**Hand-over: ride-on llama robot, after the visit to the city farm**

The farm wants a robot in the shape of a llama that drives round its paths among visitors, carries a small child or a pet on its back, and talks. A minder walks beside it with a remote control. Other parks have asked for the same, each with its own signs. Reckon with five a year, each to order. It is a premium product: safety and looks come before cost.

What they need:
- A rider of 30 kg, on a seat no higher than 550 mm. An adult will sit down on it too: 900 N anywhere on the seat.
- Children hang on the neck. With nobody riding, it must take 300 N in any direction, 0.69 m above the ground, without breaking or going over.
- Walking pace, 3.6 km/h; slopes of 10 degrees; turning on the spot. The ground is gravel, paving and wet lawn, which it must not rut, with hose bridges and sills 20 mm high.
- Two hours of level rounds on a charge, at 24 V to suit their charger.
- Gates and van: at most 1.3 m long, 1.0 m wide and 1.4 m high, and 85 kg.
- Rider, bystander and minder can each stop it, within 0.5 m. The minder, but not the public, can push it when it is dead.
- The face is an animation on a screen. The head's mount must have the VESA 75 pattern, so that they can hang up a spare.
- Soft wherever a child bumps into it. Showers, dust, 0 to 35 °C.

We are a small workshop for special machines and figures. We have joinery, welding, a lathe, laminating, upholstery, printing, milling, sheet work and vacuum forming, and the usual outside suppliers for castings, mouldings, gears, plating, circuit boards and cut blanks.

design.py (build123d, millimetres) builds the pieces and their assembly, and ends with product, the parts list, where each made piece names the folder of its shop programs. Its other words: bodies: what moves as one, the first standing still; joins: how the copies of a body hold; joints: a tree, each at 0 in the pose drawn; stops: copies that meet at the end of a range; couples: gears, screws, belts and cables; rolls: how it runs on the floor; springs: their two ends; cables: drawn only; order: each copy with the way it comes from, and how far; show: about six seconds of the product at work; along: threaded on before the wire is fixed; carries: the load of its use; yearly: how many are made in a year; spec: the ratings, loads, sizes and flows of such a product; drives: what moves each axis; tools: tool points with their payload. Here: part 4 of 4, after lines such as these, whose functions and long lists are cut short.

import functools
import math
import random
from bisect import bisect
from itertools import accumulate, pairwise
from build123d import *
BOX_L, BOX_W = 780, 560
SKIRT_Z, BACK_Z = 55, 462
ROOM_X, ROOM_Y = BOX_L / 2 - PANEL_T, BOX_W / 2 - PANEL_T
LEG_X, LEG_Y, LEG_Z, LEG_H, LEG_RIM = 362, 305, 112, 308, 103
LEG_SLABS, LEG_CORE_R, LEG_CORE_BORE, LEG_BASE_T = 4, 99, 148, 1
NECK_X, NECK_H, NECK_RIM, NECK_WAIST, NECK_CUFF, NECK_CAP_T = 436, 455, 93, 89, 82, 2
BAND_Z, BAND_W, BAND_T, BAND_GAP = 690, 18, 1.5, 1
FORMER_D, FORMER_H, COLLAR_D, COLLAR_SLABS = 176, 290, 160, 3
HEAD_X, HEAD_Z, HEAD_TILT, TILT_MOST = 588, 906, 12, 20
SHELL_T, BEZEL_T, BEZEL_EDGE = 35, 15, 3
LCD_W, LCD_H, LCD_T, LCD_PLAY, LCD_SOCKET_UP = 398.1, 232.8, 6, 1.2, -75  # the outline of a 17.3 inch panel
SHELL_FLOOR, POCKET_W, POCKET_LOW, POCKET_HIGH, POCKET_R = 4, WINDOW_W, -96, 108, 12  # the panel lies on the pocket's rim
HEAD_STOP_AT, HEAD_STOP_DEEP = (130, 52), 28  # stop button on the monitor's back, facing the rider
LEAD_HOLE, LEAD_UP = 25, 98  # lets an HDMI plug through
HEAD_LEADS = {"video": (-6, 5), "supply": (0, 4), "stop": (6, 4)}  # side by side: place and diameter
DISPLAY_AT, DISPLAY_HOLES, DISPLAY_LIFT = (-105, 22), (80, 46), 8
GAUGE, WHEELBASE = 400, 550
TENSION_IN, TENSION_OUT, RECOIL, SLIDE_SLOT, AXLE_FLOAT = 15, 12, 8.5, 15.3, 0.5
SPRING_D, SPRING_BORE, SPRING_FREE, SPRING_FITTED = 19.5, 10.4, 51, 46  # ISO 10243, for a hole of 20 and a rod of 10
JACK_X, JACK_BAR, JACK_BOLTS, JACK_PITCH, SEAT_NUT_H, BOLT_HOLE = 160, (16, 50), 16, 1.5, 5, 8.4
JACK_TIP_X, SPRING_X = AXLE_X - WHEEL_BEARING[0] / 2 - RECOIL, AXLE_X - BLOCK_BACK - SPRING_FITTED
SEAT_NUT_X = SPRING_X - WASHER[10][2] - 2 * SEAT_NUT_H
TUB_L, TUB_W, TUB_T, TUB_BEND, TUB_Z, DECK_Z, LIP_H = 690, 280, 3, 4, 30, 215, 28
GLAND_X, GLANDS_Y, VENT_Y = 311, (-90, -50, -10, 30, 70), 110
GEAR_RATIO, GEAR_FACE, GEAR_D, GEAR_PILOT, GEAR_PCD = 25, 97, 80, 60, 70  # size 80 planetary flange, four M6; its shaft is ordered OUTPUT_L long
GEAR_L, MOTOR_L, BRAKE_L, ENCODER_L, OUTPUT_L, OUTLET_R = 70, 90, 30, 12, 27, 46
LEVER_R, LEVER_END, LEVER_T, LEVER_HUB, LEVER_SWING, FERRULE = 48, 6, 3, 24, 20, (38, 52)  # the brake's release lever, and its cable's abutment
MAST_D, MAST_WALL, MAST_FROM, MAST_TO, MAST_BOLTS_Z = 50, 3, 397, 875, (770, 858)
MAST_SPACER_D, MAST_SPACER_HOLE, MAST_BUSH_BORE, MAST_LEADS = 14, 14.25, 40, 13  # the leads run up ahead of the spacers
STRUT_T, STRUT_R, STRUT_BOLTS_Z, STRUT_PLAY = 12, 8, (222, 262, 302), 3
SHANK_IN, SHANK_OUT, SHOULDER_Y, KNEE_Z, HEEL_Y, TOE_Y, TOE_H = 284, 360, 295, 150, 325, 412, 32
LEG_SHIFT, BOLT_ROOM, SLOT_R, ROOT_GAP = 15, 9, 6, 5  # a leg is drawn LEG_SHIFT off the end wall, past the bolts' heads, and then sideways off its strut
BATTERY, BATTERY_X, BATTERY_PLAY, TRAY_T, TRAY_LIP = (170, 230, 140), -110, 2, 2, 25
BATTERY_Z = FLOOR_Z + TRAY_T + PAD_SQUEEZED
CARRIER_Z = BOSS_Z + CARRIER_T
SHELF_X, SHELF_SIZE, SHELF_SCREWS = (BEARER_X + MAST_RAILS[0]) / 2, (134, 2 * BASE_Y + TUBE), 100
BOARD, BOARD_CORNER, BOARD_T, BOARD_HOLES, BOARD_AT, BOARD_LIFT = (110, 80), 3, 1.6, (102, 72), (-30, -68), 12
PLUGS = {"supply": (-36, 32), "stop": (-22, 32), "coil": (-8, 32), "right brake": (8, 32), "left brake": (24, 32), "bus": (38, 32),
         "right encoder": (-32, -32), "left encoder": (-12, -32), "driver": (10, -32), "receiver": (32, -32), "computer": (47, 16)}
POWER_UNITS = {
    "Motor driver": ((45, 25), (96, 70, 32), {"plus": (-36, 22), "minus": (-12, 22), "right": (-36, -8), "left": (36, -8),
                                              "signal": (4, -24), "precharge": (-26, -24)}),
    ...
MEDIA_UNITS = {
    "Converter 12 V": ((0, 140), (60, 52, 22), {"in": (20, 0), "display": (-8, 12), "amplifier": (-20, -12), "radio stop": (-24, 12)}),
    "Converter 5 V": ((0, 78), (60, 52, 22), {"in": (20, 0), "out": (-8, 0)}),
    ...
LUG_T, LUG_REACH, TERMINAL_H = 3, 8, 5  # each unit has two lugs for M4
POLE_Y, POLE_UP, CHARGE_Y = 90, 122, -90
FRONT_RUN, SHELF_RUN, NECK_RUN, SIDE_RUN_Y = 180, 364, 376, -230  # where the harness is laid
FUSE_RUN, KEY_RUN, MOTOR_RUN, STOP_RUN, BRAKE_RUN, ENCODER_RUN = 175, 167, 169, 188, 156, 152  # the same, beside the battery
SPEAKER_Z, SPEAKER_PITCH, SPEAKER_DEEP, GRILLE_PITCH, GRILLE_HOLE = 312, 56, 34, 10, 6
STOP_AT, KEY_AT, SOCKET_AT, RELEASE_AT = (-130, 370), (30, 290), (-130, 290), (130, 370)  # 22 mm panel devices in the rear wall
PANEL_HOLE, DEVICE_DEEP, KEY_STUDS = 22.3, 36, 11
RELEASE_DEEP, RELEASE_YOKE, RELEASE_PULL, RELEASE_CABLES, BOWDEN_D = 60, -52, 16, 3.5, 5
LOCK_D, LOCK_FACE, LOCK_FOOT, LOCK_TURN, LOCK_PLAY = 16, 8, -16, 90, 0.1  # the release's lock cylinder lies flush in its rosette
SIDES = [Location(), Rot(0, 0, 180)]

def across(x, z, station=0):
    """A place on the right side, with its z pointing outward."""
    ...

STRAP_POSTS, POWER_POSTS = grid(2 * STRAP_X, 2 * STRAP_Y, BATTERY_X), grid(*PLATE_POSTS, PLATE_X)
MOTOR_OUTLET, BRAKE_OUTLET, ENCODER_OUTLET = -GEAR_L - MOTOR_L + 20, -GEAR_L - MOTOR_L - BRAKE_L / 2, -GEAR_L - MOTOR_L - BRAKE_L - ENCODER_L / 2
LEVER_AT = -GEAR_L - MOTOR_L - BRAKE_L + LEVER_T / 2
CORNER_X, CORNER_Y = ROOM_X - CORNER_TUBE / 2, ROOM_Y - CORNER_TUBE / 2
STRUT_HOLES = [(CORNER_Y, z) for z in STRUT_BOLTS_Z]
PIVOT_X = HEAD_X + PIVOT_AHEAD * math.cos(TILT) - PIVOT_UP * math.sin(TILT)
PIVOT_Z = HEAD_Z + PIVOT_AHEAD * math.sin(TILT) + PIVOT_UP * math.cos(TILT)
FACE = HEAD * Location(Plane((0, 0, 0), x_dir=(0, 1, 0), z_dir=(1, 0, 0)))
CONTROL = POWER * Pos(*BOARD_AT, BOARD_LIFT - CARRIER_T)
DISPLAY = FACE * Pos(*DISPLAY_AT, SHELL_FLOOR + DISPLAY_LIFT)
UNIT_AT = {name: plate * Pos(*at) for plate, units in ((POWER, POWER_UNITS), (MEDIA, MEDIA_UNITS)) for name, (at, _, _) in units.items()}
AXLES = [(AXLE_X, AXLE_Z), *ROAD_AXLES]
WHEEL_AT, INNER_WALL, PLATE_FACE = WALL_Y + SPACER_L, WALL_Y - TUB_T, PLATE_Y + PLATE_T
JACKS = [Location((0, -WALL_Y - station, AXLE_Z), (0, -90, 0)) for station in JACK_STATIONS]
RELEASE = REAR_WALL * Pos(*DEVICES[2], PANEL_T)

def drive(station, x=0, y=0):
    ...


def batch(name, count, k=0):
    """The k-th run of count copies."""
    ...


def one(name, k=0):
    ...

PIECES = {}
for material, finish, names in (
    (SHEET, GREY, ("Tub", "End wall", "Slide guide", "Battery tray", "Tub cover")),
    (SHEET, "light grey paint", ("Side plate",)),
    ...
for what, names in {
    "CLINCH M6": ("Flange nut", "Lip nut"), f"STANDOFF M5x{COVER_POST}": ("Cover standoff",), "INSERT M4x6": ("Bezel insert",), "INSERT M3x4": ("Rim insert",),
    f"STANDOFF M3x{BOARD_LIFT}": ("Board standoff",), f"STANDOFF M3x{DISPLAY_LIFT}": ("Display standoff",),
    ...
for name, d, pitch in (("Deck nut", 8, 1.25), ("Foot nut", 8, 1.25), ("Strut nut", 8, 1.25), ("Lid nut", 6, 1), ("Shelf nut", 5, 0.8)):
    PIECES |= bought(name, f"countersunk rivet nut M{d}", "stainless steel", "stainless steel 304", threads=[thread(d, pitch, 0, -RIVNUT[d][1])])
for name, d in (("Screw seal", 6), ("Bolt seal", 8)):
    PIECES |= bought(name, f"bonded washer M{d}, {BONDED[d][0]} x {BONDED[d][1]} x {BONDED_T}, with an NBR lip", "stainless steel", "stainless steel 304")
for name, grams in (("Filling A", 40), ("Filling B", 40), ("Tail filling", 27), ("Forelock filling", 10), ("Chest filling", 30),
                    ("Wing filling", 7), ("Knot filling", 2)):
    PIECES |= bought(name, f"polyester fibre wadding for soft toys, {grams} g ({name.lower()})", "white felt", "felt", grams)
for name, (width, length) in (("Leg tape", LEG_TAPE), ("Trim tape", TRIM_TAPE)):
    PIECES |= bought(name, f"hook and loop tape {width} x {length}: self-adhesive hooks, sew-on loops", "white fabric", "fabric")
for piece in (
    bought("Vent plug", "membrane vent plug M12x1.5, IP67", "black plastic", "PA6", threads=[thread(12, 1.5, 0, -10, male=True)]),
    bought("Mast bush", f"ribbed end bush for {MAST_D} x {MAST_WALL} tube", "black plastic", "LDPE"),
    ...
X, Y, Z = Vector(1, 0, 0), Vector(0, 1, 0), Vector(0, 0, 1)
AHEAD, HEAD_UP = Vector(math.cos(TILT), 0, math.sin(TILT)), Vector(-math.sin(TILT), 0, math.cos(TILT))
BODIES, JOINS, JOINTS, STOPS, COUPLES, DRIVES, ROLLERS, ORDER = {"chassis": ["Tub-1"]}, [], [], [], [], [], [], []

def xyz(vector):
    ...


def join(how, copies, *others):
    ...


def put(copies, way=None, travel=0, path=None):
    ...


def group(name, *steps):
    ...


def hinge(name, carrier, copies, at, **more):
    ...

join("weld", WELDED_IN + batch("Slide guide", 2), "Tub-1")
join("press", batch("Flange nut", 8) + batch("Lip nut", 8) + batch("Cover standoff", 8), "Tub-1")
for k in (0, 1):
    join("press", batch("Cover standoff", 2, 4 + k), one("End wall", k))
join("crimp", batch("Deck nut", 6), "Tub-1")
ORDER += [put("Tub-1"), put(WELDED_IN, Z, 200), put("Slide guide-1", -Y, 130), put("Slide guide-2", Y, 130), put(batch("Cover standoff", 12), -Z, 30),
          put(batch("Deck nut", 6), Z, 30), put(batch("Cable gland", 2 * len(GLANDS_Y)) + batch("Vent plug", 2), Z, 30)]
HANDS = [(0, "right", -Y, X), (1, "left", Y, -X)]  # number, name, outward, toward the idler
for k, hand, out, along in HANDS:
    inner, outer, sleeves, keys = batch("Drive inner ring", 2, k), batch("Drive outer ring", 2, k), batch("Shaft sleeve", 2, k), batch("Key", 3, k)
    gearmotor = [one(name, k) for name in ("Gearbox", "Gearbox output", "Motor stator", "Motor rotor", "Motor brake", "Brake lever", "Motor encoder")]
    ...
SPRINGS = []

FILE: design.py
for k, hand, out, along in HANDS:
    tension, idler_axle, blocks, collars = f"{hand} tension", one("Idler axle", k), batch("Slide block", 2, k), batch("Idler collar", 3, k)
    seals, inner_bolts = batch("Bolt seal", 4, k), batch("Inner bolt", 4, k)
    screws = [one("Inner jack screw", k), one("Outer jack screw", k)]
    seat_nuts, seats, springs = batch("Seat nut", 4, k), batch("Seat washer", 2, k), batch("Recoil spring", 2, k)
    wheels = {f"{hand} idler": one("Idler", k), f"{hand} first wheel": one("Road wheel", 2 * k), f"{hand} second wheel": one("Road wheel", 2 * k + 1)}
    for n, (name, rim) in enumerate(wheels.items()):
        inner, outer, grips = (batch(piece, 2, 3 * k + n) for piece in ("Wheel inner ring", "Wheel outer ring", "Tolerance ring"))
        centre, spacer = (SIDES[k] * across(*AXLES[n], GAUGE / 2)).position, one("Wheel spacer", 3 * k + n)
        pin = one("Axle", 2 * k + n - 1) if n else idler_axle
        steps = [put(rim), put(grips[0], -out, 20), put([inner[0], outer[0]], -out, 30), put(spacer, out, 80),
                 put(grips[1], out, 20), put([inner[1], outer[1]], out, 30), put(pin, -out, 130)]
        if n == 0:
            BODIES[tension] = [idler_axle, spacer] + inner + blocks + collars + springs
            JOINTS.append({"name": tension, "type": "slide", "on": "chassis", "moves": tension, "at": xyz(centre), "axis": xyz(along),
                           "range": [-RECOIL, TENSION_OUT], "holds_by": "load"})
            STOPS += [{"joint": tension, "at": end, "between": [idler_axle, stop]} for end, stop in ((-RECOIL, screws[0]), (TENSION_OUT, one("Side plate", k)))]
            ORDER.append(group(name, *steps, put(collars[0], -out, 40), put(blocks[0], -out, 40),
                               put(collars[1], out, 40), put(blocks[1], out, 40), put(collars[2], out, 40)))
        else:
            ORDER.append(group(name, *steps, put(one("Axle spacer", 2 * k + n - 1), out, 40)))
        hinge(name, "chassis" if n else tension, [rim] + outer + grips, centre)
        COUPLES.append({"follows": name, "drive": f"{hand} drive", "between": [rim, one("Sprocket", k)], "belt": one("Track", k)})
        join("press", grips, rim)
        for bearing, grip in zip(outer, grips):
            join("press", bearing, grip)
        join("press", inner, pin)
    join("press", blocks, idler_axle)
    for n, jack in enumerate((f"{hand} inner jack", f"{hand} outer jack")):
        BODIES[jack] = [screws[n], seats[n], *seat_nuts[2 * n:2 * n + 2]]
        on_axis = lambda x: xyz((SIDES[k] * Pos(x, 0, 0) * JACKS[n]).position)
        ends = [round(travel * 360 / JACK_PITCH) for travel in (JACK_X + JACK_BAR[0] / 2 - SEAT_NUT_X, RECOIL + TENSION_OUT)]
        JOINTS.append({"name": jack, "type": "screw", "on": "chassis", "moves": jack, "at": on_axis(JACK_X), "axis": xyz(along), "pitch": JACK_PITCH,
                       "range": ends, "after": {tension: TENSION_OUT}})
        STOPS += [{"joint": jack, "at": ends[0], "between": [seat_nuts[2 * n], one("Jack bar", k)]},
                  {"joint": jack, "at": ends[1], "between": [screws[n], idler_axle]}]
        SPRINGS.append({"copy": springs[n], "from": [jack, on_axis(SPRING_X)], "to": [tension, on_axis(SPRING_X + SPRING_FITTED)]})
    ORDER += [
        group(f"{hand} tensioner", put(one("Jack bar", k)), put(batch("Jack insert", 2, k), -along, 20), put(screws, -along, 140),
              put(seat_nuts[::2], along, 80), put(seat_nuts[1::2], along, 80), put(seats, along, 70), put(springs, along, 70), put(f"@{hand} idler", along, 80)),
        put(f"@{hand} tensioner", out, 140), put(f"@{hand} first wheel", -Z, 130), put(f"@{hand} second wheel", -Z, 130),
        put(seals, -out, 5), put(inner_bolts[:2], path=[-out * 20.3, Z * 200]), put(inner_bolts[2:], -out, 30),
    ]

# Battery, power plate and cover
join("press", batch("Board standoff", 4), "Power plate-1")
join("glue", "Battery pad-1", "Battery tray-1")
join("glue", batch("Battery cushion", 4), "Battery-1")
ORDER += [
    group("battery", put("Battery-1"), *[put(cushion, way, 10) for cushion, way in zip(batch("Battery cushion", 4), (-Y, X, Y, -X))]),
    put("Battery pad-1", Z, 200), put("@battery", Z, 200), put(batch("Battery strap", 2), Z, 200),
    put(batch("Strap washer", 4), Z, 30), put(batch("Strap screw", 4), Z, 30),
    group("power", put("Power plate-1"), put(batch("Board standoff", 4), -Z, 20), put([one(name) for name in POWER_UNITS] + ["Control board-1"], Z, 30),
          put(batch("Unit screw", 2 * len(POWER_UNITS)) + batch("Board screw", 4), Z, 70)),
    put("@power", Z, 200), put(batch("Plate screw", 4), Z, 30),
    put("Cover gasket-1", Z, 40), put("Tub cover-1", Z, 40), put(batch("Cover washer", 12), Z, 10), put(batch("Cover screw", 12), Z, 30),
]

# Frame and mast: TIG welded in a jig; seams under the lid and the panels are ground flush
RAILS = batch("Cross rail", 3) + batch("Mast rail", 2)
for n, cross in enumerate(RAILS):
    join("weld", batch("Side rail", 2) + batch("Post", 2, n), cross)
for k in (0, 1):
    join("weld", batch("Post", 10)[k::2], one("Base rail", k))
    join("weld", batch("Post", 10)[4 + k:8:2], one("Shelf rail", k))
    join("crimp", batch("Shelf nut", 4)[k::2], one("Shelf rail", k))
    join("crimp", batch("Lid nut", 6)[k::2], one("Side rail", k))
    join("crimp", batch("Foot nut", 2, k), one("Mast rail", k))
CORNERS = [(X, Y, 1), (X, -Y, 0), (-X, -Y, 0), (-X, Y, 1)]  # out of its end wall, out of its side wall, number of that side
for n, (end, _, k) in enumerate(CORNERS):
    join("weld", [one("Side rail", k), RAILS[-1 if end.X > 0 else 0], one("Outrigger", n)], one("Corner post", n))
    join("weld", one("Outrigger", n), one("Base rail", k))
    join("crimp", batch("Strut nut", len(STRUT_HOLES), n), one("Corner post", n))
join("weld", ["Mast foot-1"] + batch("Mast spacer", 2), "Mast-1")
join("press", batch("Mast bush", 2), "Mast-1")
ORDER += [
    group("mast", put("Mast foot-1"), put("Mast-1", Z, 40), put(batch("Mast spacer", 2), Y, 60), put("Mast bush-1", -Z, 20), put("Mast bush-2", Z, 20)),
    group("frame", put("Side rail-1"), put(RAILS, Y, 30), put("Side rail-2", Y, 30), put(batch("Post", 10), -Z, 30),
          put(batch("Shelf rail", 2), -Z, 80), put(batch("Base rail", 2), -Z, 30), put(batch("Outrigger", 4), -Z, 30),
          put(batch("Corner post", 4), -Z, 30), *[put(batch("Strut nut", 2 * len(STRUT_HOLES), k), end, 30) for k, end in enumerate((X, -X))],
          put(batch("Shelf nut", 4) + batch("Lid nut", 6), Z, 30), put(batch("Foot nut", 4), -Z, 30),
          put("@mast", path=[-Z * 2, X * 150]), put(batch("Foot washer", 4), -Z, 20), put(batch("Foot bolt", 4), -Z, 40)),
    put("@frame", Z, 220), put(batch("Frame screw", 6), Z, 50),
    group("media", put("Media shelf-1"),
          put([one(name) for name in ("Display converter", "Computer converter", "Computer", "Amplifier", "Receiver", "Radio stop")], Z, 30),
          put(batch("Unit screw", 2 * len(UNIT_AT))[2 * len(POWER_UNITS):], Z, 50)),
    put("@media", Z, 240), put(batch("Shelf screw", 4), Z, 30),
]

# Tracks. They go on and come off with the frame in place and no lead undone: only two legs, the side panel and the side plate are in their way.
for k, _, out, _ in HANDS:
    ORDER += [put(one("Track", k), out, 130), put(one("Side plate", k), out, 30), put(batch("Bolt washer", 4, k), out, 20),
              put(batch("Outer bolt", 4, k) + batch("Lip bolt", 4, k), out, 30)]

# Body box
join("glue", "Seat pad-1", "Lid-1")
join("glue", "Side pad-1", "Side panel-1")
join("glue", "Side pad-2", "Side panel-2")
join("glue", "Sign-1", "Side pad-1")
join("glue", "Sign-2", "Side pad-2")
join("glue", "Sign-3", "Front panel-1")
ORDER += [
    group("front wall", put("Front panel-1"), put("Speaker-1", -X, 30), put(batch("Speaker screw", 4), X, 30)),
    group("rear wall", put("Rear panel-1"), put(["Stop button-1", "Charge socket-1"], -X, 50),
          put(["Release body-1", "Release yoke-1", "Release lock-1"], -X, 70),
          put(batch("Device nut", 3), X, 70), put("Key switch-1", X, 50), put("Device nut-4", -X, 50)),
    put("@front wall", X, 160), put(batch("Panel screw", 4, 2), X, 30),
    put("@rear wall", -X, 70), put(batch("Panel screw", 4, 3), -X, 30), put("Sign-3", X, 20),
    *[step for k, _, out, _ in HANDS for step in (put(one("Side panel", k), out, 30), put(batch("Panel screw", 4, k) + [one("Side pad", k)], out, 30),
                                             put(one("Sign", k), out, 20))],
    put("Lid-1", Z, 30), put(batch("Lid screw", 4), Z, 40),
    put("Seat pad-1", Z, 40), put("Belt-1", Z, 40), put(batch("Belt washer", 2), Z, 20), put(batch("Belt screw", 2), Z, 40),
]

# Freewheel. The minder's key turns the lock in the rear wall and draws it out; a detent holds it there with both brakes off, so that the robot
# can be pushed with no power. The key comes out only when the lock is pushed home and turned back, with the brakes on
BODIES["release"] = ["Release yoke-1"]
JOINTS.append({"name": "release", "type": "slide", "on": "chassis", "moves": "release", "at": xyz(RELEASE.position), "axis": [-1, 0, 0],
               "range": [0, RELEASE_PULL], "after": {"release lock": LOCK_TURN}, "holds_by": ["Release yoke-1", "Release body-1"]})
hinge("release lock", "release", ["Release lock-1"], RELEASE.position, axis=[-1, 0, 0], range=[0, LOCK_TURN], holds_by=["Release lock-1", "Release body-1"])
STOPS += [{"joint": "release", "at": end, "between": ["Release yoke-1", "Release body-1"]} for end in (0, RELEASE_PULL)]
STOPS += [{"joint": "release lock", "at": end, "between": ["Release lock-1", "Release body-1"]} for end in (0, LOCK_TURN)]
for k, hand, out, _ in HANDS:
    hinge(f"{hand} lever", "chassis", [one("Brake lever", k)], (SIDES[k] * drive(GEAR_FACE + LEVER_AT)).position, axis=xyz(-out), range=[0, LEVER_SWING])
    COUPLES.append({"follows": f"{hand} lever", "drive": "release", "ratio": LEVER_SWING / RELEASE_PULL, "cable": True})

# Neck. The chest is stuffed and closed by its back cloth, which hook and loop tape holds on the front panel
join("glue", ["Chest pad-1", "Neck former-1"], "Mast-1")
for below, above in pairwise(["Neck former-1", *batch("Neck collar", COLLAR_SLABS), "Neck cap-1"]):
    join("glue", above, below)
join("glue", batch("Trim tape", 3), "Front panel-1")
join("glue", "Chest filling-1", "Chest back-1")  # the larger fillings are tacked with spray glue, so that they don't slump
join("sew", ["Chest fur-1"] + batch("Trim tape", 3), "Chest back-1")
join("sew", "Neck fur-1", "Neck cap-1", "Chest fur-1", "Neck band-1")
join("sew", "Bow knot-1", "Neck band-1", "Bow wing-1", "Bow wing-2")
ORDER += [
    group("chest", put("Chest fur-1"), put("Chest filling-1", -X, 140), put("Chest back-1", -X, 10), put(batch("Trim tape", 3), -X, 10)),
    put("Chest pad-1", Z, 480), put("@chest", X, 160), put("Neck former-1", Z, 440),
    put("Fork cheek-1", -Y, 30), put("Fork cheek-2", Y, 30), put(batch("Fork washer", 4)[::2], -Y, 20), put(batch("Fork bolt", 2), -Y, 80),
    put(batch("Fork washer", 4)[1::2], Y, 30), put(batch("Fork nut", 2), Y, 30),
    *[put(slab, -X, 170) for slab in batch("Neck collar", COLLAR_SLABS)], put("Neck fur-1", Z, 540), put("Neck cap-1", Z, 80),
    {"put": ["Neck band-1"], "in_place": "tied"},
    *[group(f"{hand} wing", put(one("Bow wing", k)), put(one("Wing filling", k), -out, 90)) for k, hand, out, _ in HANDS],
    group("bow", put("Bow knot-1"), put("Knot filling-1", Y, 40), put("@right wing", -Y, 20), put("@left wing", Y, 20)),
    put("@bow", X, 60),
]

# Head. Two lock nuts squeeze the friction washers through pairs of disc springs until they hold 10 N m; the springs give 0.24, sixteen
# times what the stack shrinks in the cold. The upper bolt runs in the cheeks' curved slots
BODIES["head"] = [
    *[one(name) for name in ("Monitor shell", "Monitor bezel", "Case edge", "Screen", "Screen gasket", "Case gasket", "Cover glass", "Glazing tape", "Back plate",
                             "Display board", "Grommet", "Head stop", "Cowl", "Right stay", "Left stay", "Right ear", "Left ear", "Forelock",
                             "Forelock filling", "Forelock base")],
    *[copy for name, count, k in (("Tilt bracket", 2, 0), ("Tilt spacer", 2, 0), ("Friction washer", 4, 0), ("Fork bolt", 2, 1), ("Fork nut", 2, 1),
                                  ("Fork washer", 4, 1), ("Disc spring", 4, 0), ("Back screw", 4, 0), ("Stay screw", 4, 0), ("Cowl screw", 2, 0),
                                  ("Display standoff", 4, 0), ("Board screw", 4, 1), ("Bezel insert", 4, 0), ("Case screw", 4, 0), ("Rim insert", 4, 0),
                                  ("Rim screw", 4, 0), ("Device nut", 1, 4), ("Ear lining", 2, 0)) for copy in batch(name, count, k)],
]
TILT_RANGE = [-HEAD_TILT, TILT_MOST - HEAD_TILT]
JOINTS.append({"name": "tilt", "type": "hinge", "on": "chassis", "moves": "head", "at": xyz((PIVOT_X, 0, PIVOT_Z)), "axis": [0, -1, 0],
               "range": TILT_RANGE, "holds_by": ["Friction washer-1", "Fork cheek-1"]})
STOPS += [{"joint": "tilt", "at": end, "between": ["Fork bolt-4", "Fork cheek-1"]} for end in TILT_RANGE]
join("press", batch("Display standoff", 4), "Back plate-1")
join("press", batch("Bezel insert", 4) + batch("Rim insert", 4), "Monitor bezel-1")  # knurled and set hot
join("snap", "Grommet-1", "Monitor shell-1")
join("glue", "Case edge-1", "Monitor bezel-1")
join("glue", "Glazing tape-1", "Monitor bezel-1", "Cover glass-1")
join("glue", "Screen gasket-1", "Cover glass-1", "Screen-1")
join("glue", ["Case gasket-1", "Forelock base-1"], "Monitor shell-1")
join("sew", "Forelock-1", "Forelock base-1")
for k, hand in enumerate(("Right", "Left")):
    join("press", batch("Friction washer", 2, k), one("Tilt spacer", k))
    join("glue", f"{hand} ear-1", f"{hand} stay-1")
    join("sew", f"{hand} ear-1", one("Ear lining", k))
ORDER += [
    group("back plate", put("Back plate-1"), put(batch("Display standoff", 4), -AHEAD, 20),
          put("Display board-1", AHEAD, 20), put(batch("Board screw", 4, 1), AHEAD, 30)),
    group("bezel", put("Monitor bezel-1"), put("Case edge-1", AHEAD, 20), put(batch("Bezel insert", 4) + batch("Rim insert", 4) + ["Glazing tape-1"], -AHEAD, 20),
          put("Cover glass-1", -AHEAD, 20), put("Screen gasket-1", -AHEAD, 20), put("Screen-1", -AHEAD, 20)),
    group("yoke", put("Tilt bracket-1"), put(batch("Friction washer", 4)[1::2], Y, 20), put(batch("Tilt spacer", 2), -Y, 20),
          put("Tilt bracket-2", -Y, 20), put(batch("Friction washer", 4)[::2], -Y, 20)),
    group("monitor", put("Monitor shell-1"), put("@back plate", AHEAD, 50), put("@yoke", -AHEAD, 20), put(["Right stay-1", "Left stay-1"], -AHEAD, 20),
          put(batch("Back screw", 4) + batch("Stay screw", 4), -AHEAD, 60), put(["Grommet-1", "Head stop-1"], -AHEAD, 40), put("Device nut-5", AHEAD, 40),
          put("Case gasket-1", AHEAD, 10), put("@bezel", AHEAD, 30), put(batch("Case screw", 4) + batch("Rim screw", 4), -AHEAD, 50)),
    put("@monitor", AHEAD, 80), put(batch("Fork washer", 4, 1)[::2], -Y, 20), put(batch("Fork bolt", 2, 1), -Y, 80), put(batch("Fork washer", 4, 1)[1::2], Y, 30),
    put(batch("Disc spring", 4)[::2], Y, 30), put(batch("Disc spring", 4)[1::2], Y, 30), put(batch("Fork nut", 2, 1), Y, 30),
    put("Cowl-1", HEAD_UP, 100), put(batch("Cowl screw", 2), -AHEAD, 30),
    group("forelock", put("Forelock-1"), put("Forelock filling-1", -HEAD_UP, 70), put("Forelock base-1", -HEAD_UP, 10)),
    group("right ear", put("Right ear-1"), put("Ear lining-1", -Y, 50)), group("left ear", put("Left ear-1"), put("Ear lining-2", Y, 50)),
    put("@right ear", HEAD_UP, 140), put("@left ear", HEAD_UP, 140), put("@forelock", HEAD_UP, 30),
]

# Legs and tail. Each leg is sewn up with its haunch and hoof, and pulls off its two tapes and its strut as one, to bare the screws of lid and panels.
# A tape's hook half is stuck on the panel and its loop half is sewn to the plush; the two halves are drawn closed, as one piece
for n, (end, side, panel) in enumerate(CORNERS):
    kind, out = "AB"[n % 2], end + side
    fur, cores, tapes = one("Leg fur", n), batch("Leg core", LEG_SLABS, n), batch("Leg tape", 2, n)
    haunch, fibre, hoof = (one(f"{name} {kind}", n // 2) for name in ("Haunch", "Filling", "Hoof"))
    join("glue", cores, fur)
    join("glue", fibre, cores[-1 if kind == "A" else 0])
    join("glue", tapes[0], one("Side panel", panel))
    join("glue", tapes[1], "Front panel-1" if out.X > 0 else "Rear panel-1")
    join("sew", tapes + [haunch], fur)
    join("sew", [fur, hoof], one("Leg base", n))
    join("glue", [one("Hoof pad", n), one("Hoof plate", n)], one("Sole", n))
    join("glue", one("Hoof crown", n), one("Hoof pad", n))
    join("sew", hoof, one("Sole", n))
    ORDER += [
        put(one("Leg strut", n), end, 30), *[put(batch(piece, len(STRUT_HOLES), n), end, 40) for piece in ("Strut washer", "Strut bolt")],
        group(f"hoof {n + 1}", put(one("Sole", n)), put(one("Hoof pad", n), Z, 20), put(one("Hoof crown", n), Z, 20), put(hoof, Z, 70),
              put(one("Hoof plate", n), -Z, 20)),
        group(f"leg {n + 1}", put(fur), put(tapes, -out, 20), *[put(core, Z if kind == "A" else -Z, LEG_H + 10) for core in cores],
              put(one("Leg base", n), -Z, 20), put(f"@hoof {n + 1}", -Z, 20), put(fibre, Z, 20), put(haunch, Z, 90)),
        put(f"@leg {n + 1}", path=[end * LEG_SHIFT, side * 230]),
    ]
TAIL_TAPES = batch("Trim tape", 5)[3:]
join("glue", TAIL_TAPES, "Rear panel-1")
join("glue", "Tail filling-1", "Tail back-1")
join("sew", ["Tail-1"] + TAIL_TAPES, "Tail back-1")
ORDER += [group("tail", put("Tail-1"), put("Tail filling-1", X, 100), put("Tail back-1", X, 10), put(TAIL_TAPES, X, 10)), put("@tail", -X, 30)]


def lead(d, colour, *corners, on_head=0, bend=3.6):
    """A cable laid through corners, which are rounded to bend diameters; the last on_head corners ride on the head."""
    corners = [Vector(corner) for corner in corners]
    ways = [(b - a).normalized() for a, b in zip(corners, corners[1:])]
    bodies = ["chassis"] * (len(corners) - on_head) + ["head"] * on_head
    points = [[bodies[0], xyz(corners[0]), xyz(ways[0])]]
    for corner, body, before, after in zip(corners[1:], bodies[1:], ways, ways[1:]):
        back = bend * d * math.tan(math.radians(before.get_angle(after)) / 2)
        points += [[body, xyz(corner - before * back), xyz(before)], [body, xyz(corner + after * back), xyz(after)]]
    return {"d": d, "finish": f"{colour} rubber", "through": points + [[bodies[-1], xyz(corners[-1]), xyz(ways[-1])]]}


def spot(place, *point):
    return (place * Pos(*point)).position


def terminal(name, which):
    _, size, terminals = (POWER_UNITS | MEDIA_UNITS)[name]
    return spot(UNIT_AT[name], *terminals[which], size[2] + TERMINAL_H)


def plug(which):
    return spot(CONTROL, *PLUGS[which], BOARD_T)


def motor_socket(k, which):
    return spot(SIDES[k] * drive(GEAR_FACE), 0, OUTLET_R, which)


def pole(end, y):
    """A terminal on the battery's front (end 1) or back (-1)."""
    return Vector(BATTERY_X + end * (BATTERY[0] / 2 + TERMINAL_H), y, POLE_Z)


def rise(point, z):
    return point, Vector(point.X, point.Y, z)


def drop(point, z):
    return rise(point, z)[::-1]


def arch(start, end, z):
    return *rise(start, z), *drop(end, z)


def past_battery(start, side, z, ahead=110):
    """Along the tub's left (1) or right (-1) wall, so that the battery lifts out clear of the leads."""
    return *rise(start, z), *[(BATTERY_X + x, side * (INNER_WALL - 10), z) for x in (ahead, -110)]


def device_back(device, pin, up=0):
    return Vector(DEVICE_DEEP - BOX_L / 2, device[0] + pin, device[1] + up)


def to_device(y, device, pin, run):
    """Up through a rear gland to the back of a panel device."""
    end = device_back(device, pin)
    return (-GLAND_X, y, run), (-GLAND_X, y, end.Z - 40), end + X * 43, end


def to_shelf(start, y, end):
    """Up through a front gland to a unit on the shelf."""
    return *rise(start, FRONT_RUN), (GLAND_X, y, FRONT_RUN), (GLAND_X, y, SHELF_RUN), *drop(end, SHELF_RUN)


def to_head(start, which, *end):
    """Up the mast, ahead of its spacers, then in a loop under the cowl and through the grommet; end lies in the monitor."""
    y, d = HEAD_LEADS[which]
    run = NECK_RUN + max(y, 0)
    neck = ((NECK_X - 80, y, run), (NECK_X + MAST_LEADS, y, run), (NECK_X + MAST_LEADS, y, MAST_TO + 9), (NECK_X + 52, y, MAST_TO + 33))
    inside = [(y, LEAD_UP, -48), (y, LEAD_UP, 29), (y, end[1], 20), end]
    return lead(d, "yellow" if which == "stop" else "black", *rise(start, run), *neck, *[spot(FACE, *at) for at in inside], on_head=4)


def bowden(k, hand, pin, *run):
    """From a brake's lever through its ferrule and the nearest gland, and along run to the release's yoke."""
    lever = SIDES[k] * drive(GEAR_FACE + LEVER_AT, -LEVER_R)
    gland, yoke = spot(SIDES[1 - k], GLAND_X, GLANDS_Y[0], DECK_Z - 20), spot(RELEASE, -pin, 0, RELEASE_YOKE)
    cable = lead(BOWDEN_D, "black", spot(lever, 0, LEVER_END, 0), spot(lever, 0, FERRULE[1] + 8, 0), *rise(gland, run[0][2]), *run,
                 (run[-1][0], yoke.Y, yoke.Z), yoke, bend=8)
    cable["through"][0][0], cable["through"][-1][0] = f"{hand} lever", "release"
    return cable


POLE_Z, MAGNET_X = BATTERY_Z + POLE_UP, ROOM_X - SPEAKER_DEEP
DISPLAY_SOCKET_X, DISPLAY_SOCKET_Z = DISPLAY_AT[0] + DISPLAY_HOLES[0] / 2 + 5, SHELL_FLOOR + DISPLAY_LIFT + 8
RELEASE_IN, RELEASE_OUT = (spot(RELEASE, 0, side, -DEVICE_DEEP) for side in (-10, 10))
STOP_IN, STOP_OUT, SOCKET_IN, SOCKET_OUT = device_back(STOP_AT, 4, 4), device_back(STOP_AT, -4, -4), device_back(SOCKET_AT, -4, 5), device_back(SOCKET_AT, -4, -5)
CABLES = [
    # Power
    lead(8, "red", pole(1, POLE_Y), *drop(terminal("Fuse holder", "in"), POLE_Z)),
    lead(8, "red", *past_battery(terminal("Fuse holder", "out"), 1, FUSE_RUN), *to_device(-GLANDS_Y[1], KEY_AT, KEY_STUDS, FUSE_RUN)),
    lead(8, "red", *past_battery(terminal("Terminal rail", "key"), 1, KEY_RUN), *to_device(-GLANDS_Y[2], KEY_AT, -KEY_STUDS, KEY_RUN)),
    lead(8, "black", pole(1, -POLE_Y), pole(1, -POLE_Y) + X * 60, *drop(terminal("Terminal rail", "battery"), POLE_Z)),
    lead(8, "red", *arch(terminal("Terminal rail", "contactor"), terminal("Contactor", "in"), 150)),
    lead(8, "red", *arch(terminal("Contactor", "out"), terminal("Motor driver", "plus"), 139)),
    lead(8, "black", *arch(terminal("Terminal rail", "driver"), terminal("Motor driver", "minus"), 126)),
    lead(6, "black", pole(-1, CHARGE_Y), *to_device(-GLANDS_Y[4], SOCKET_AT, 4, POLE_Z)),
    lead(3, "green", *arch(terminal("Terminal rail", "earth"), Vector(*POWER_POSTS[2], CARRIER_Z + 5), 146)),
    *[lead(8, "black", *arch(terminal("Motor driver", hand), terminal("Motor breakers", f"{hand} in"), 116)) for hand in ("right", "left")],
    lead(8, "black", *past_battery(terminal("Motor breakers", "right out"), -1, MOTOR_RUN, 230), *drop(motor_socket(0, MOTOR_OUTLET), MOTOR_RUN)),
    lead(8, "black", *arch(terminal("Motor breakers", "left out"), motor_socket(1, MOTOR_OUTLET), MOTOR_RUN)),
    # Stop loop and brake release
    lead(4, "yellow", *past_battery(plug("stop"), -1, STOP_RUN), (-GLAND_X, -GLANDS_Y[3], STOP_RUN),
         (-GLAND_X, -GLANDS_Y[3], RELEASE_IN.Z - 30), *drop(RELEASE_IN, RELEASE_IN.Z - 30)),
    lead(4, "yellow", *arch(RELEASE_OUT, STOP_IN + X * 25, RELEASE_OUT.Z + 25), STOP_IN),
    lead(4, "yellow", STOP_OUT, STOP_OUT + X * 25, SOCKET_IN + X * 25, SOCKET_IN),
    lead(4, "yellow", SOCKET_OUT, SOCKET_OUT + X * 25, (SOCKET_OUT.X + 60, SIDE_RUN_Y, SOCKET_OUT.Z), (SHELF_X - 60, SIDE_RUN_Y, SHELF_RUN - 10),
         *drop(terminal("Radio stop", "loop in"), SHELF_RUN - 10)),
    to_head(terminal("Radio stop", "loop out"), "stop", HEAD_STOP_AT[0] - 10, HEAD_STOP_AT[1], 22),
    lead(3, "black", *arch(terminal("Converter 12 V", "radio stop"), terminal("Radio stop", "supply"), SHELF_RUN + 30)),
    bowden(0, "right", RELEASE_CABLES, (90 - GLAND_X, RELEASE_AT[0] + RELEASE_CABLES, RELEASE_AT[1] - 85)),
    bowden(1, "left", -RELEASE_CABLES, (GLAND_X, SIDE_RUN_Y, RELEASE_AT[1]), (60 - GLAND_X, SIDE_RUN_Y, RELEASE_AT[1])),
    # Control
    lead(8, "red", *arch(terminal("Motor driver", "precharge"), terminal("Bus fuse", "in"), 116)),
    lead(3, "red", *arch(terminal("Bus fuse", "out"), plug("bus"), 92)),
    lead(4, "red", *arch(terminal("Terminal rail", "board"), plug("supply"), 138)),
    lead(3, "yellow", *arch(plug("coil"), terminal("Contactor", "coil"), 122)),
    lead(3, "grey", *arch(plug("driver"), terminal("Motor driver", "signal"), 105)),
    lead(4, "blue", *past_battery(plug("right brake"), -1, BRAKE_RUN), *drop(motor_socket(0, BRAKE_OUTLET), BRAKE_RUN)),
    lead(4, "blue", *arch(plug("left brake"), motor_socket(1, BRAKE_OUTLET), 160)),
    lead(4, "grey", *past_battery(plug("right encoder"), -1, ENCODER_RUN), *drop(motor_socket(0, ENCODER_OUTLET), ENCODER_RUN)),
    lead(4, "grey", *arch(plug("left encoder"), motor_socket(1, ENCODER_OUTLET), 184)),
    lead(4, "grey", *to_shelf(plug("computer"), GLANDS_Y[2], terminal("Computer", "serial"))),
    lead(4, "grey", *to_shelf(plug("receiver"), GLANDS_Y[1], terminal("Receiver", "out"))),
    # Face and voice
    lead(5, "black", *to_shelf(terminal("Terminal rail", "12 V"), GLANDS_Y[4], terminal("Converter 12 V", "in"))),
    lead(5, "black", *to_shelf(terminal("Terminal rail", "5 V"), GLANDS_Y[3], terminal("Converter 5 V", "in"))),
    lead(4, "black", *arch(terminal("Converter 5 V", "out"), terminal("Computer", "supply"), SHELF_RUN)),
    lead(4, "black", *arch(terminal("Converter 12 V", "amplifier"), terminal("Amplifier", "supply"), SHELF_RUN + 22)),
    lead(3, "grey", *arch(terminal("Computer", "audio"), terminal("Amplifier", "audio"), SHELF_RUN)),
    lead(4, "black", *arch(terminal("Amplifier", "speaker"), Vector(MAGNET_X - 60, 0, SPEAKER_Z), SHELF_RUN - 10), (MAGNET_X, 0, SPEAKER_Z)),
    to_head(terminal("Computer", "video"), "video", DISPLAY_SOCKET_X, DISPLAY_AT[1] + 6, DISPLAY_SOCKET_Z),
    to_head(terminal("Converter 12 V", "display"), "supply", DISPLAY_SOCKET_X, DISPLAY_AT[1] - 6, DISPLAY_SOCKET_Z),
    lead(1, "white", spot(DISPLAY, 0, -DISPLAY_HOLES[1] / 2 - 4, 5), spot(DISPLAY, 0, -45, 5),
         *[spot(FACE, DISPLAY_AT[0], LCD_SOCKET_UP + ahead, SHELL_T - 3) for ahead in (30, 10)], on_head=4),
]

product = {
    "name": "Ride-on llama robot",
    "yearly": 5,
    "pieces": PIECES,
    "bodies": BODIES,
    "joins": JOINS,
    "joints": JOINTS,
    "stops": STOPS,
    "couples": COUPLES,
    "springs": SPRINGS,
    "drives": DRIVES,
    "rolls": {"along": [1, 0, 0], "wheels": ROLLERS},
    "tools": [{"on": "Lid-1", "at": [0, 0, BACK_Z], "payload_kg": 30}],
    "carries": [{"on": ["Lid-1"], "newtons": 900}],
    # Rails. 24 V, 95 A at the most (both motors at their limit, and 5 A for the rest): battery and its BMS 100 A, fuse 100 A,
    #     key switch 150 A, terminal rail 125 A, leads of 16 mm2; minus is bonded to the tub.
    #   29 V, 10 A: charge socket to the battery's own charging port.
    #   24 V drive, 90 A: terminal rail, contactor 125 A, motor driver. The control board charges the driver's capacitors through 47 ohm and
    #     closes the contactor once they are full. It reads this rail, so that it finds a welded contact, and a diode returns its surge to the battery.
    #     The rail reaches the board only through the bus fuse, 2 A, which hangs on the driver by 16 mm2; the diode ends ahead of the board's own fuse.
    #   24 V control, 3 A fused at the terminal rail and 2 A on the control board, which makes its own 5 V, 1 A for microcontroller, encoders and receiver.
    #   12 V, 5 A: display converter, for display board, screen, amplifier and radio stop. 5 V, 5 A: computer converter. Both are fused, and live after a stop.
    # Stop loop: the brake release's break contact, the rear stop button, the charge socket's break contact, the relay of the minder's radio stop
    #   and the rider's stop button on the head lie in series with the contactor's coil and both brakes.
    # The control board limits turning to 45 degrees a second, which is 0.5 m/s at the hooves.
    # On losing the radio the control board slows the motors at 1.5 m/s2, and only then lets the brakes in. The brakes alone give
    #   2 x 0.8 N m x 25 = 500 N at the tracks: 3.2 m/s2 with a rider of 30 kg, and a hold on a slope of 29 degrees.
    # Each motor (18 A rated, limited to 45 A): its channel of the motor driver and a 25 A thermal breaker, 2 x 4 mm2. The control board reads both
    #   currents, and folds them back to 18 A after 5 s. Each brake (24 V, 0.4 A) and the contactor's coil: a MOSFET on the control board, two cores.
    #   Each encoder and the receiver: the control board, four cores; the driver's signals, six.
    # Speaker: amplifier, fed by the computer. Screen: display board, fed with video and 12 V through the mast. There is no fan:
    #   the tub is the heat sink. Each line here is one sheathed lead with all its cores; its plugs and cable ties are not drawn
    "cables": CABLES,
    "order": ORDER,
    "show": [
        {"move": {"roll": 600}, "seconds": 2},
        {"move": {"tilt": TILT_RANGE[0]}, "seconds": 0.8},
        {"move": {"tilt": TILT_RANGE[1]}, "seconds": 0.8},
        {"move": {"tilt": 0}, "seconds": 0.4},
        {"move": {"roll": 0}, "seconds": 2},
    ],
    # A child pulls at the neck with 300 N; two leg struts then catch the robot with 620 N, and one may have to take it all.
    # A corner that runs into a post takes the drives' peak push of 1,380 N
    "spec": {"grams": 76000, "volts": 24, "watts": 900, "run_hours": 2, "mates": [["Monitor shell-1", "VESA 75"]],
             "loads": [{"on": "Mast-1", "newtons": 300, "way": [0, 1, 0], "at": [NECK_X, 0, BAND_Z]},
                       {"on": "Leg strut-1", "newtons": 620, "way": [0, 0, 1], "at": [ROOM_X + STRUT_T / 2, TOE_Y - STRUT_R, SKIRT_Z]},
                       {"on": "Corner post-1", "newtons": 1380, "way": [-1, 0, 0], "at": [ROOM_X, CORNER_Y, STRUT_BOLTS_Z[1]]}]},
}
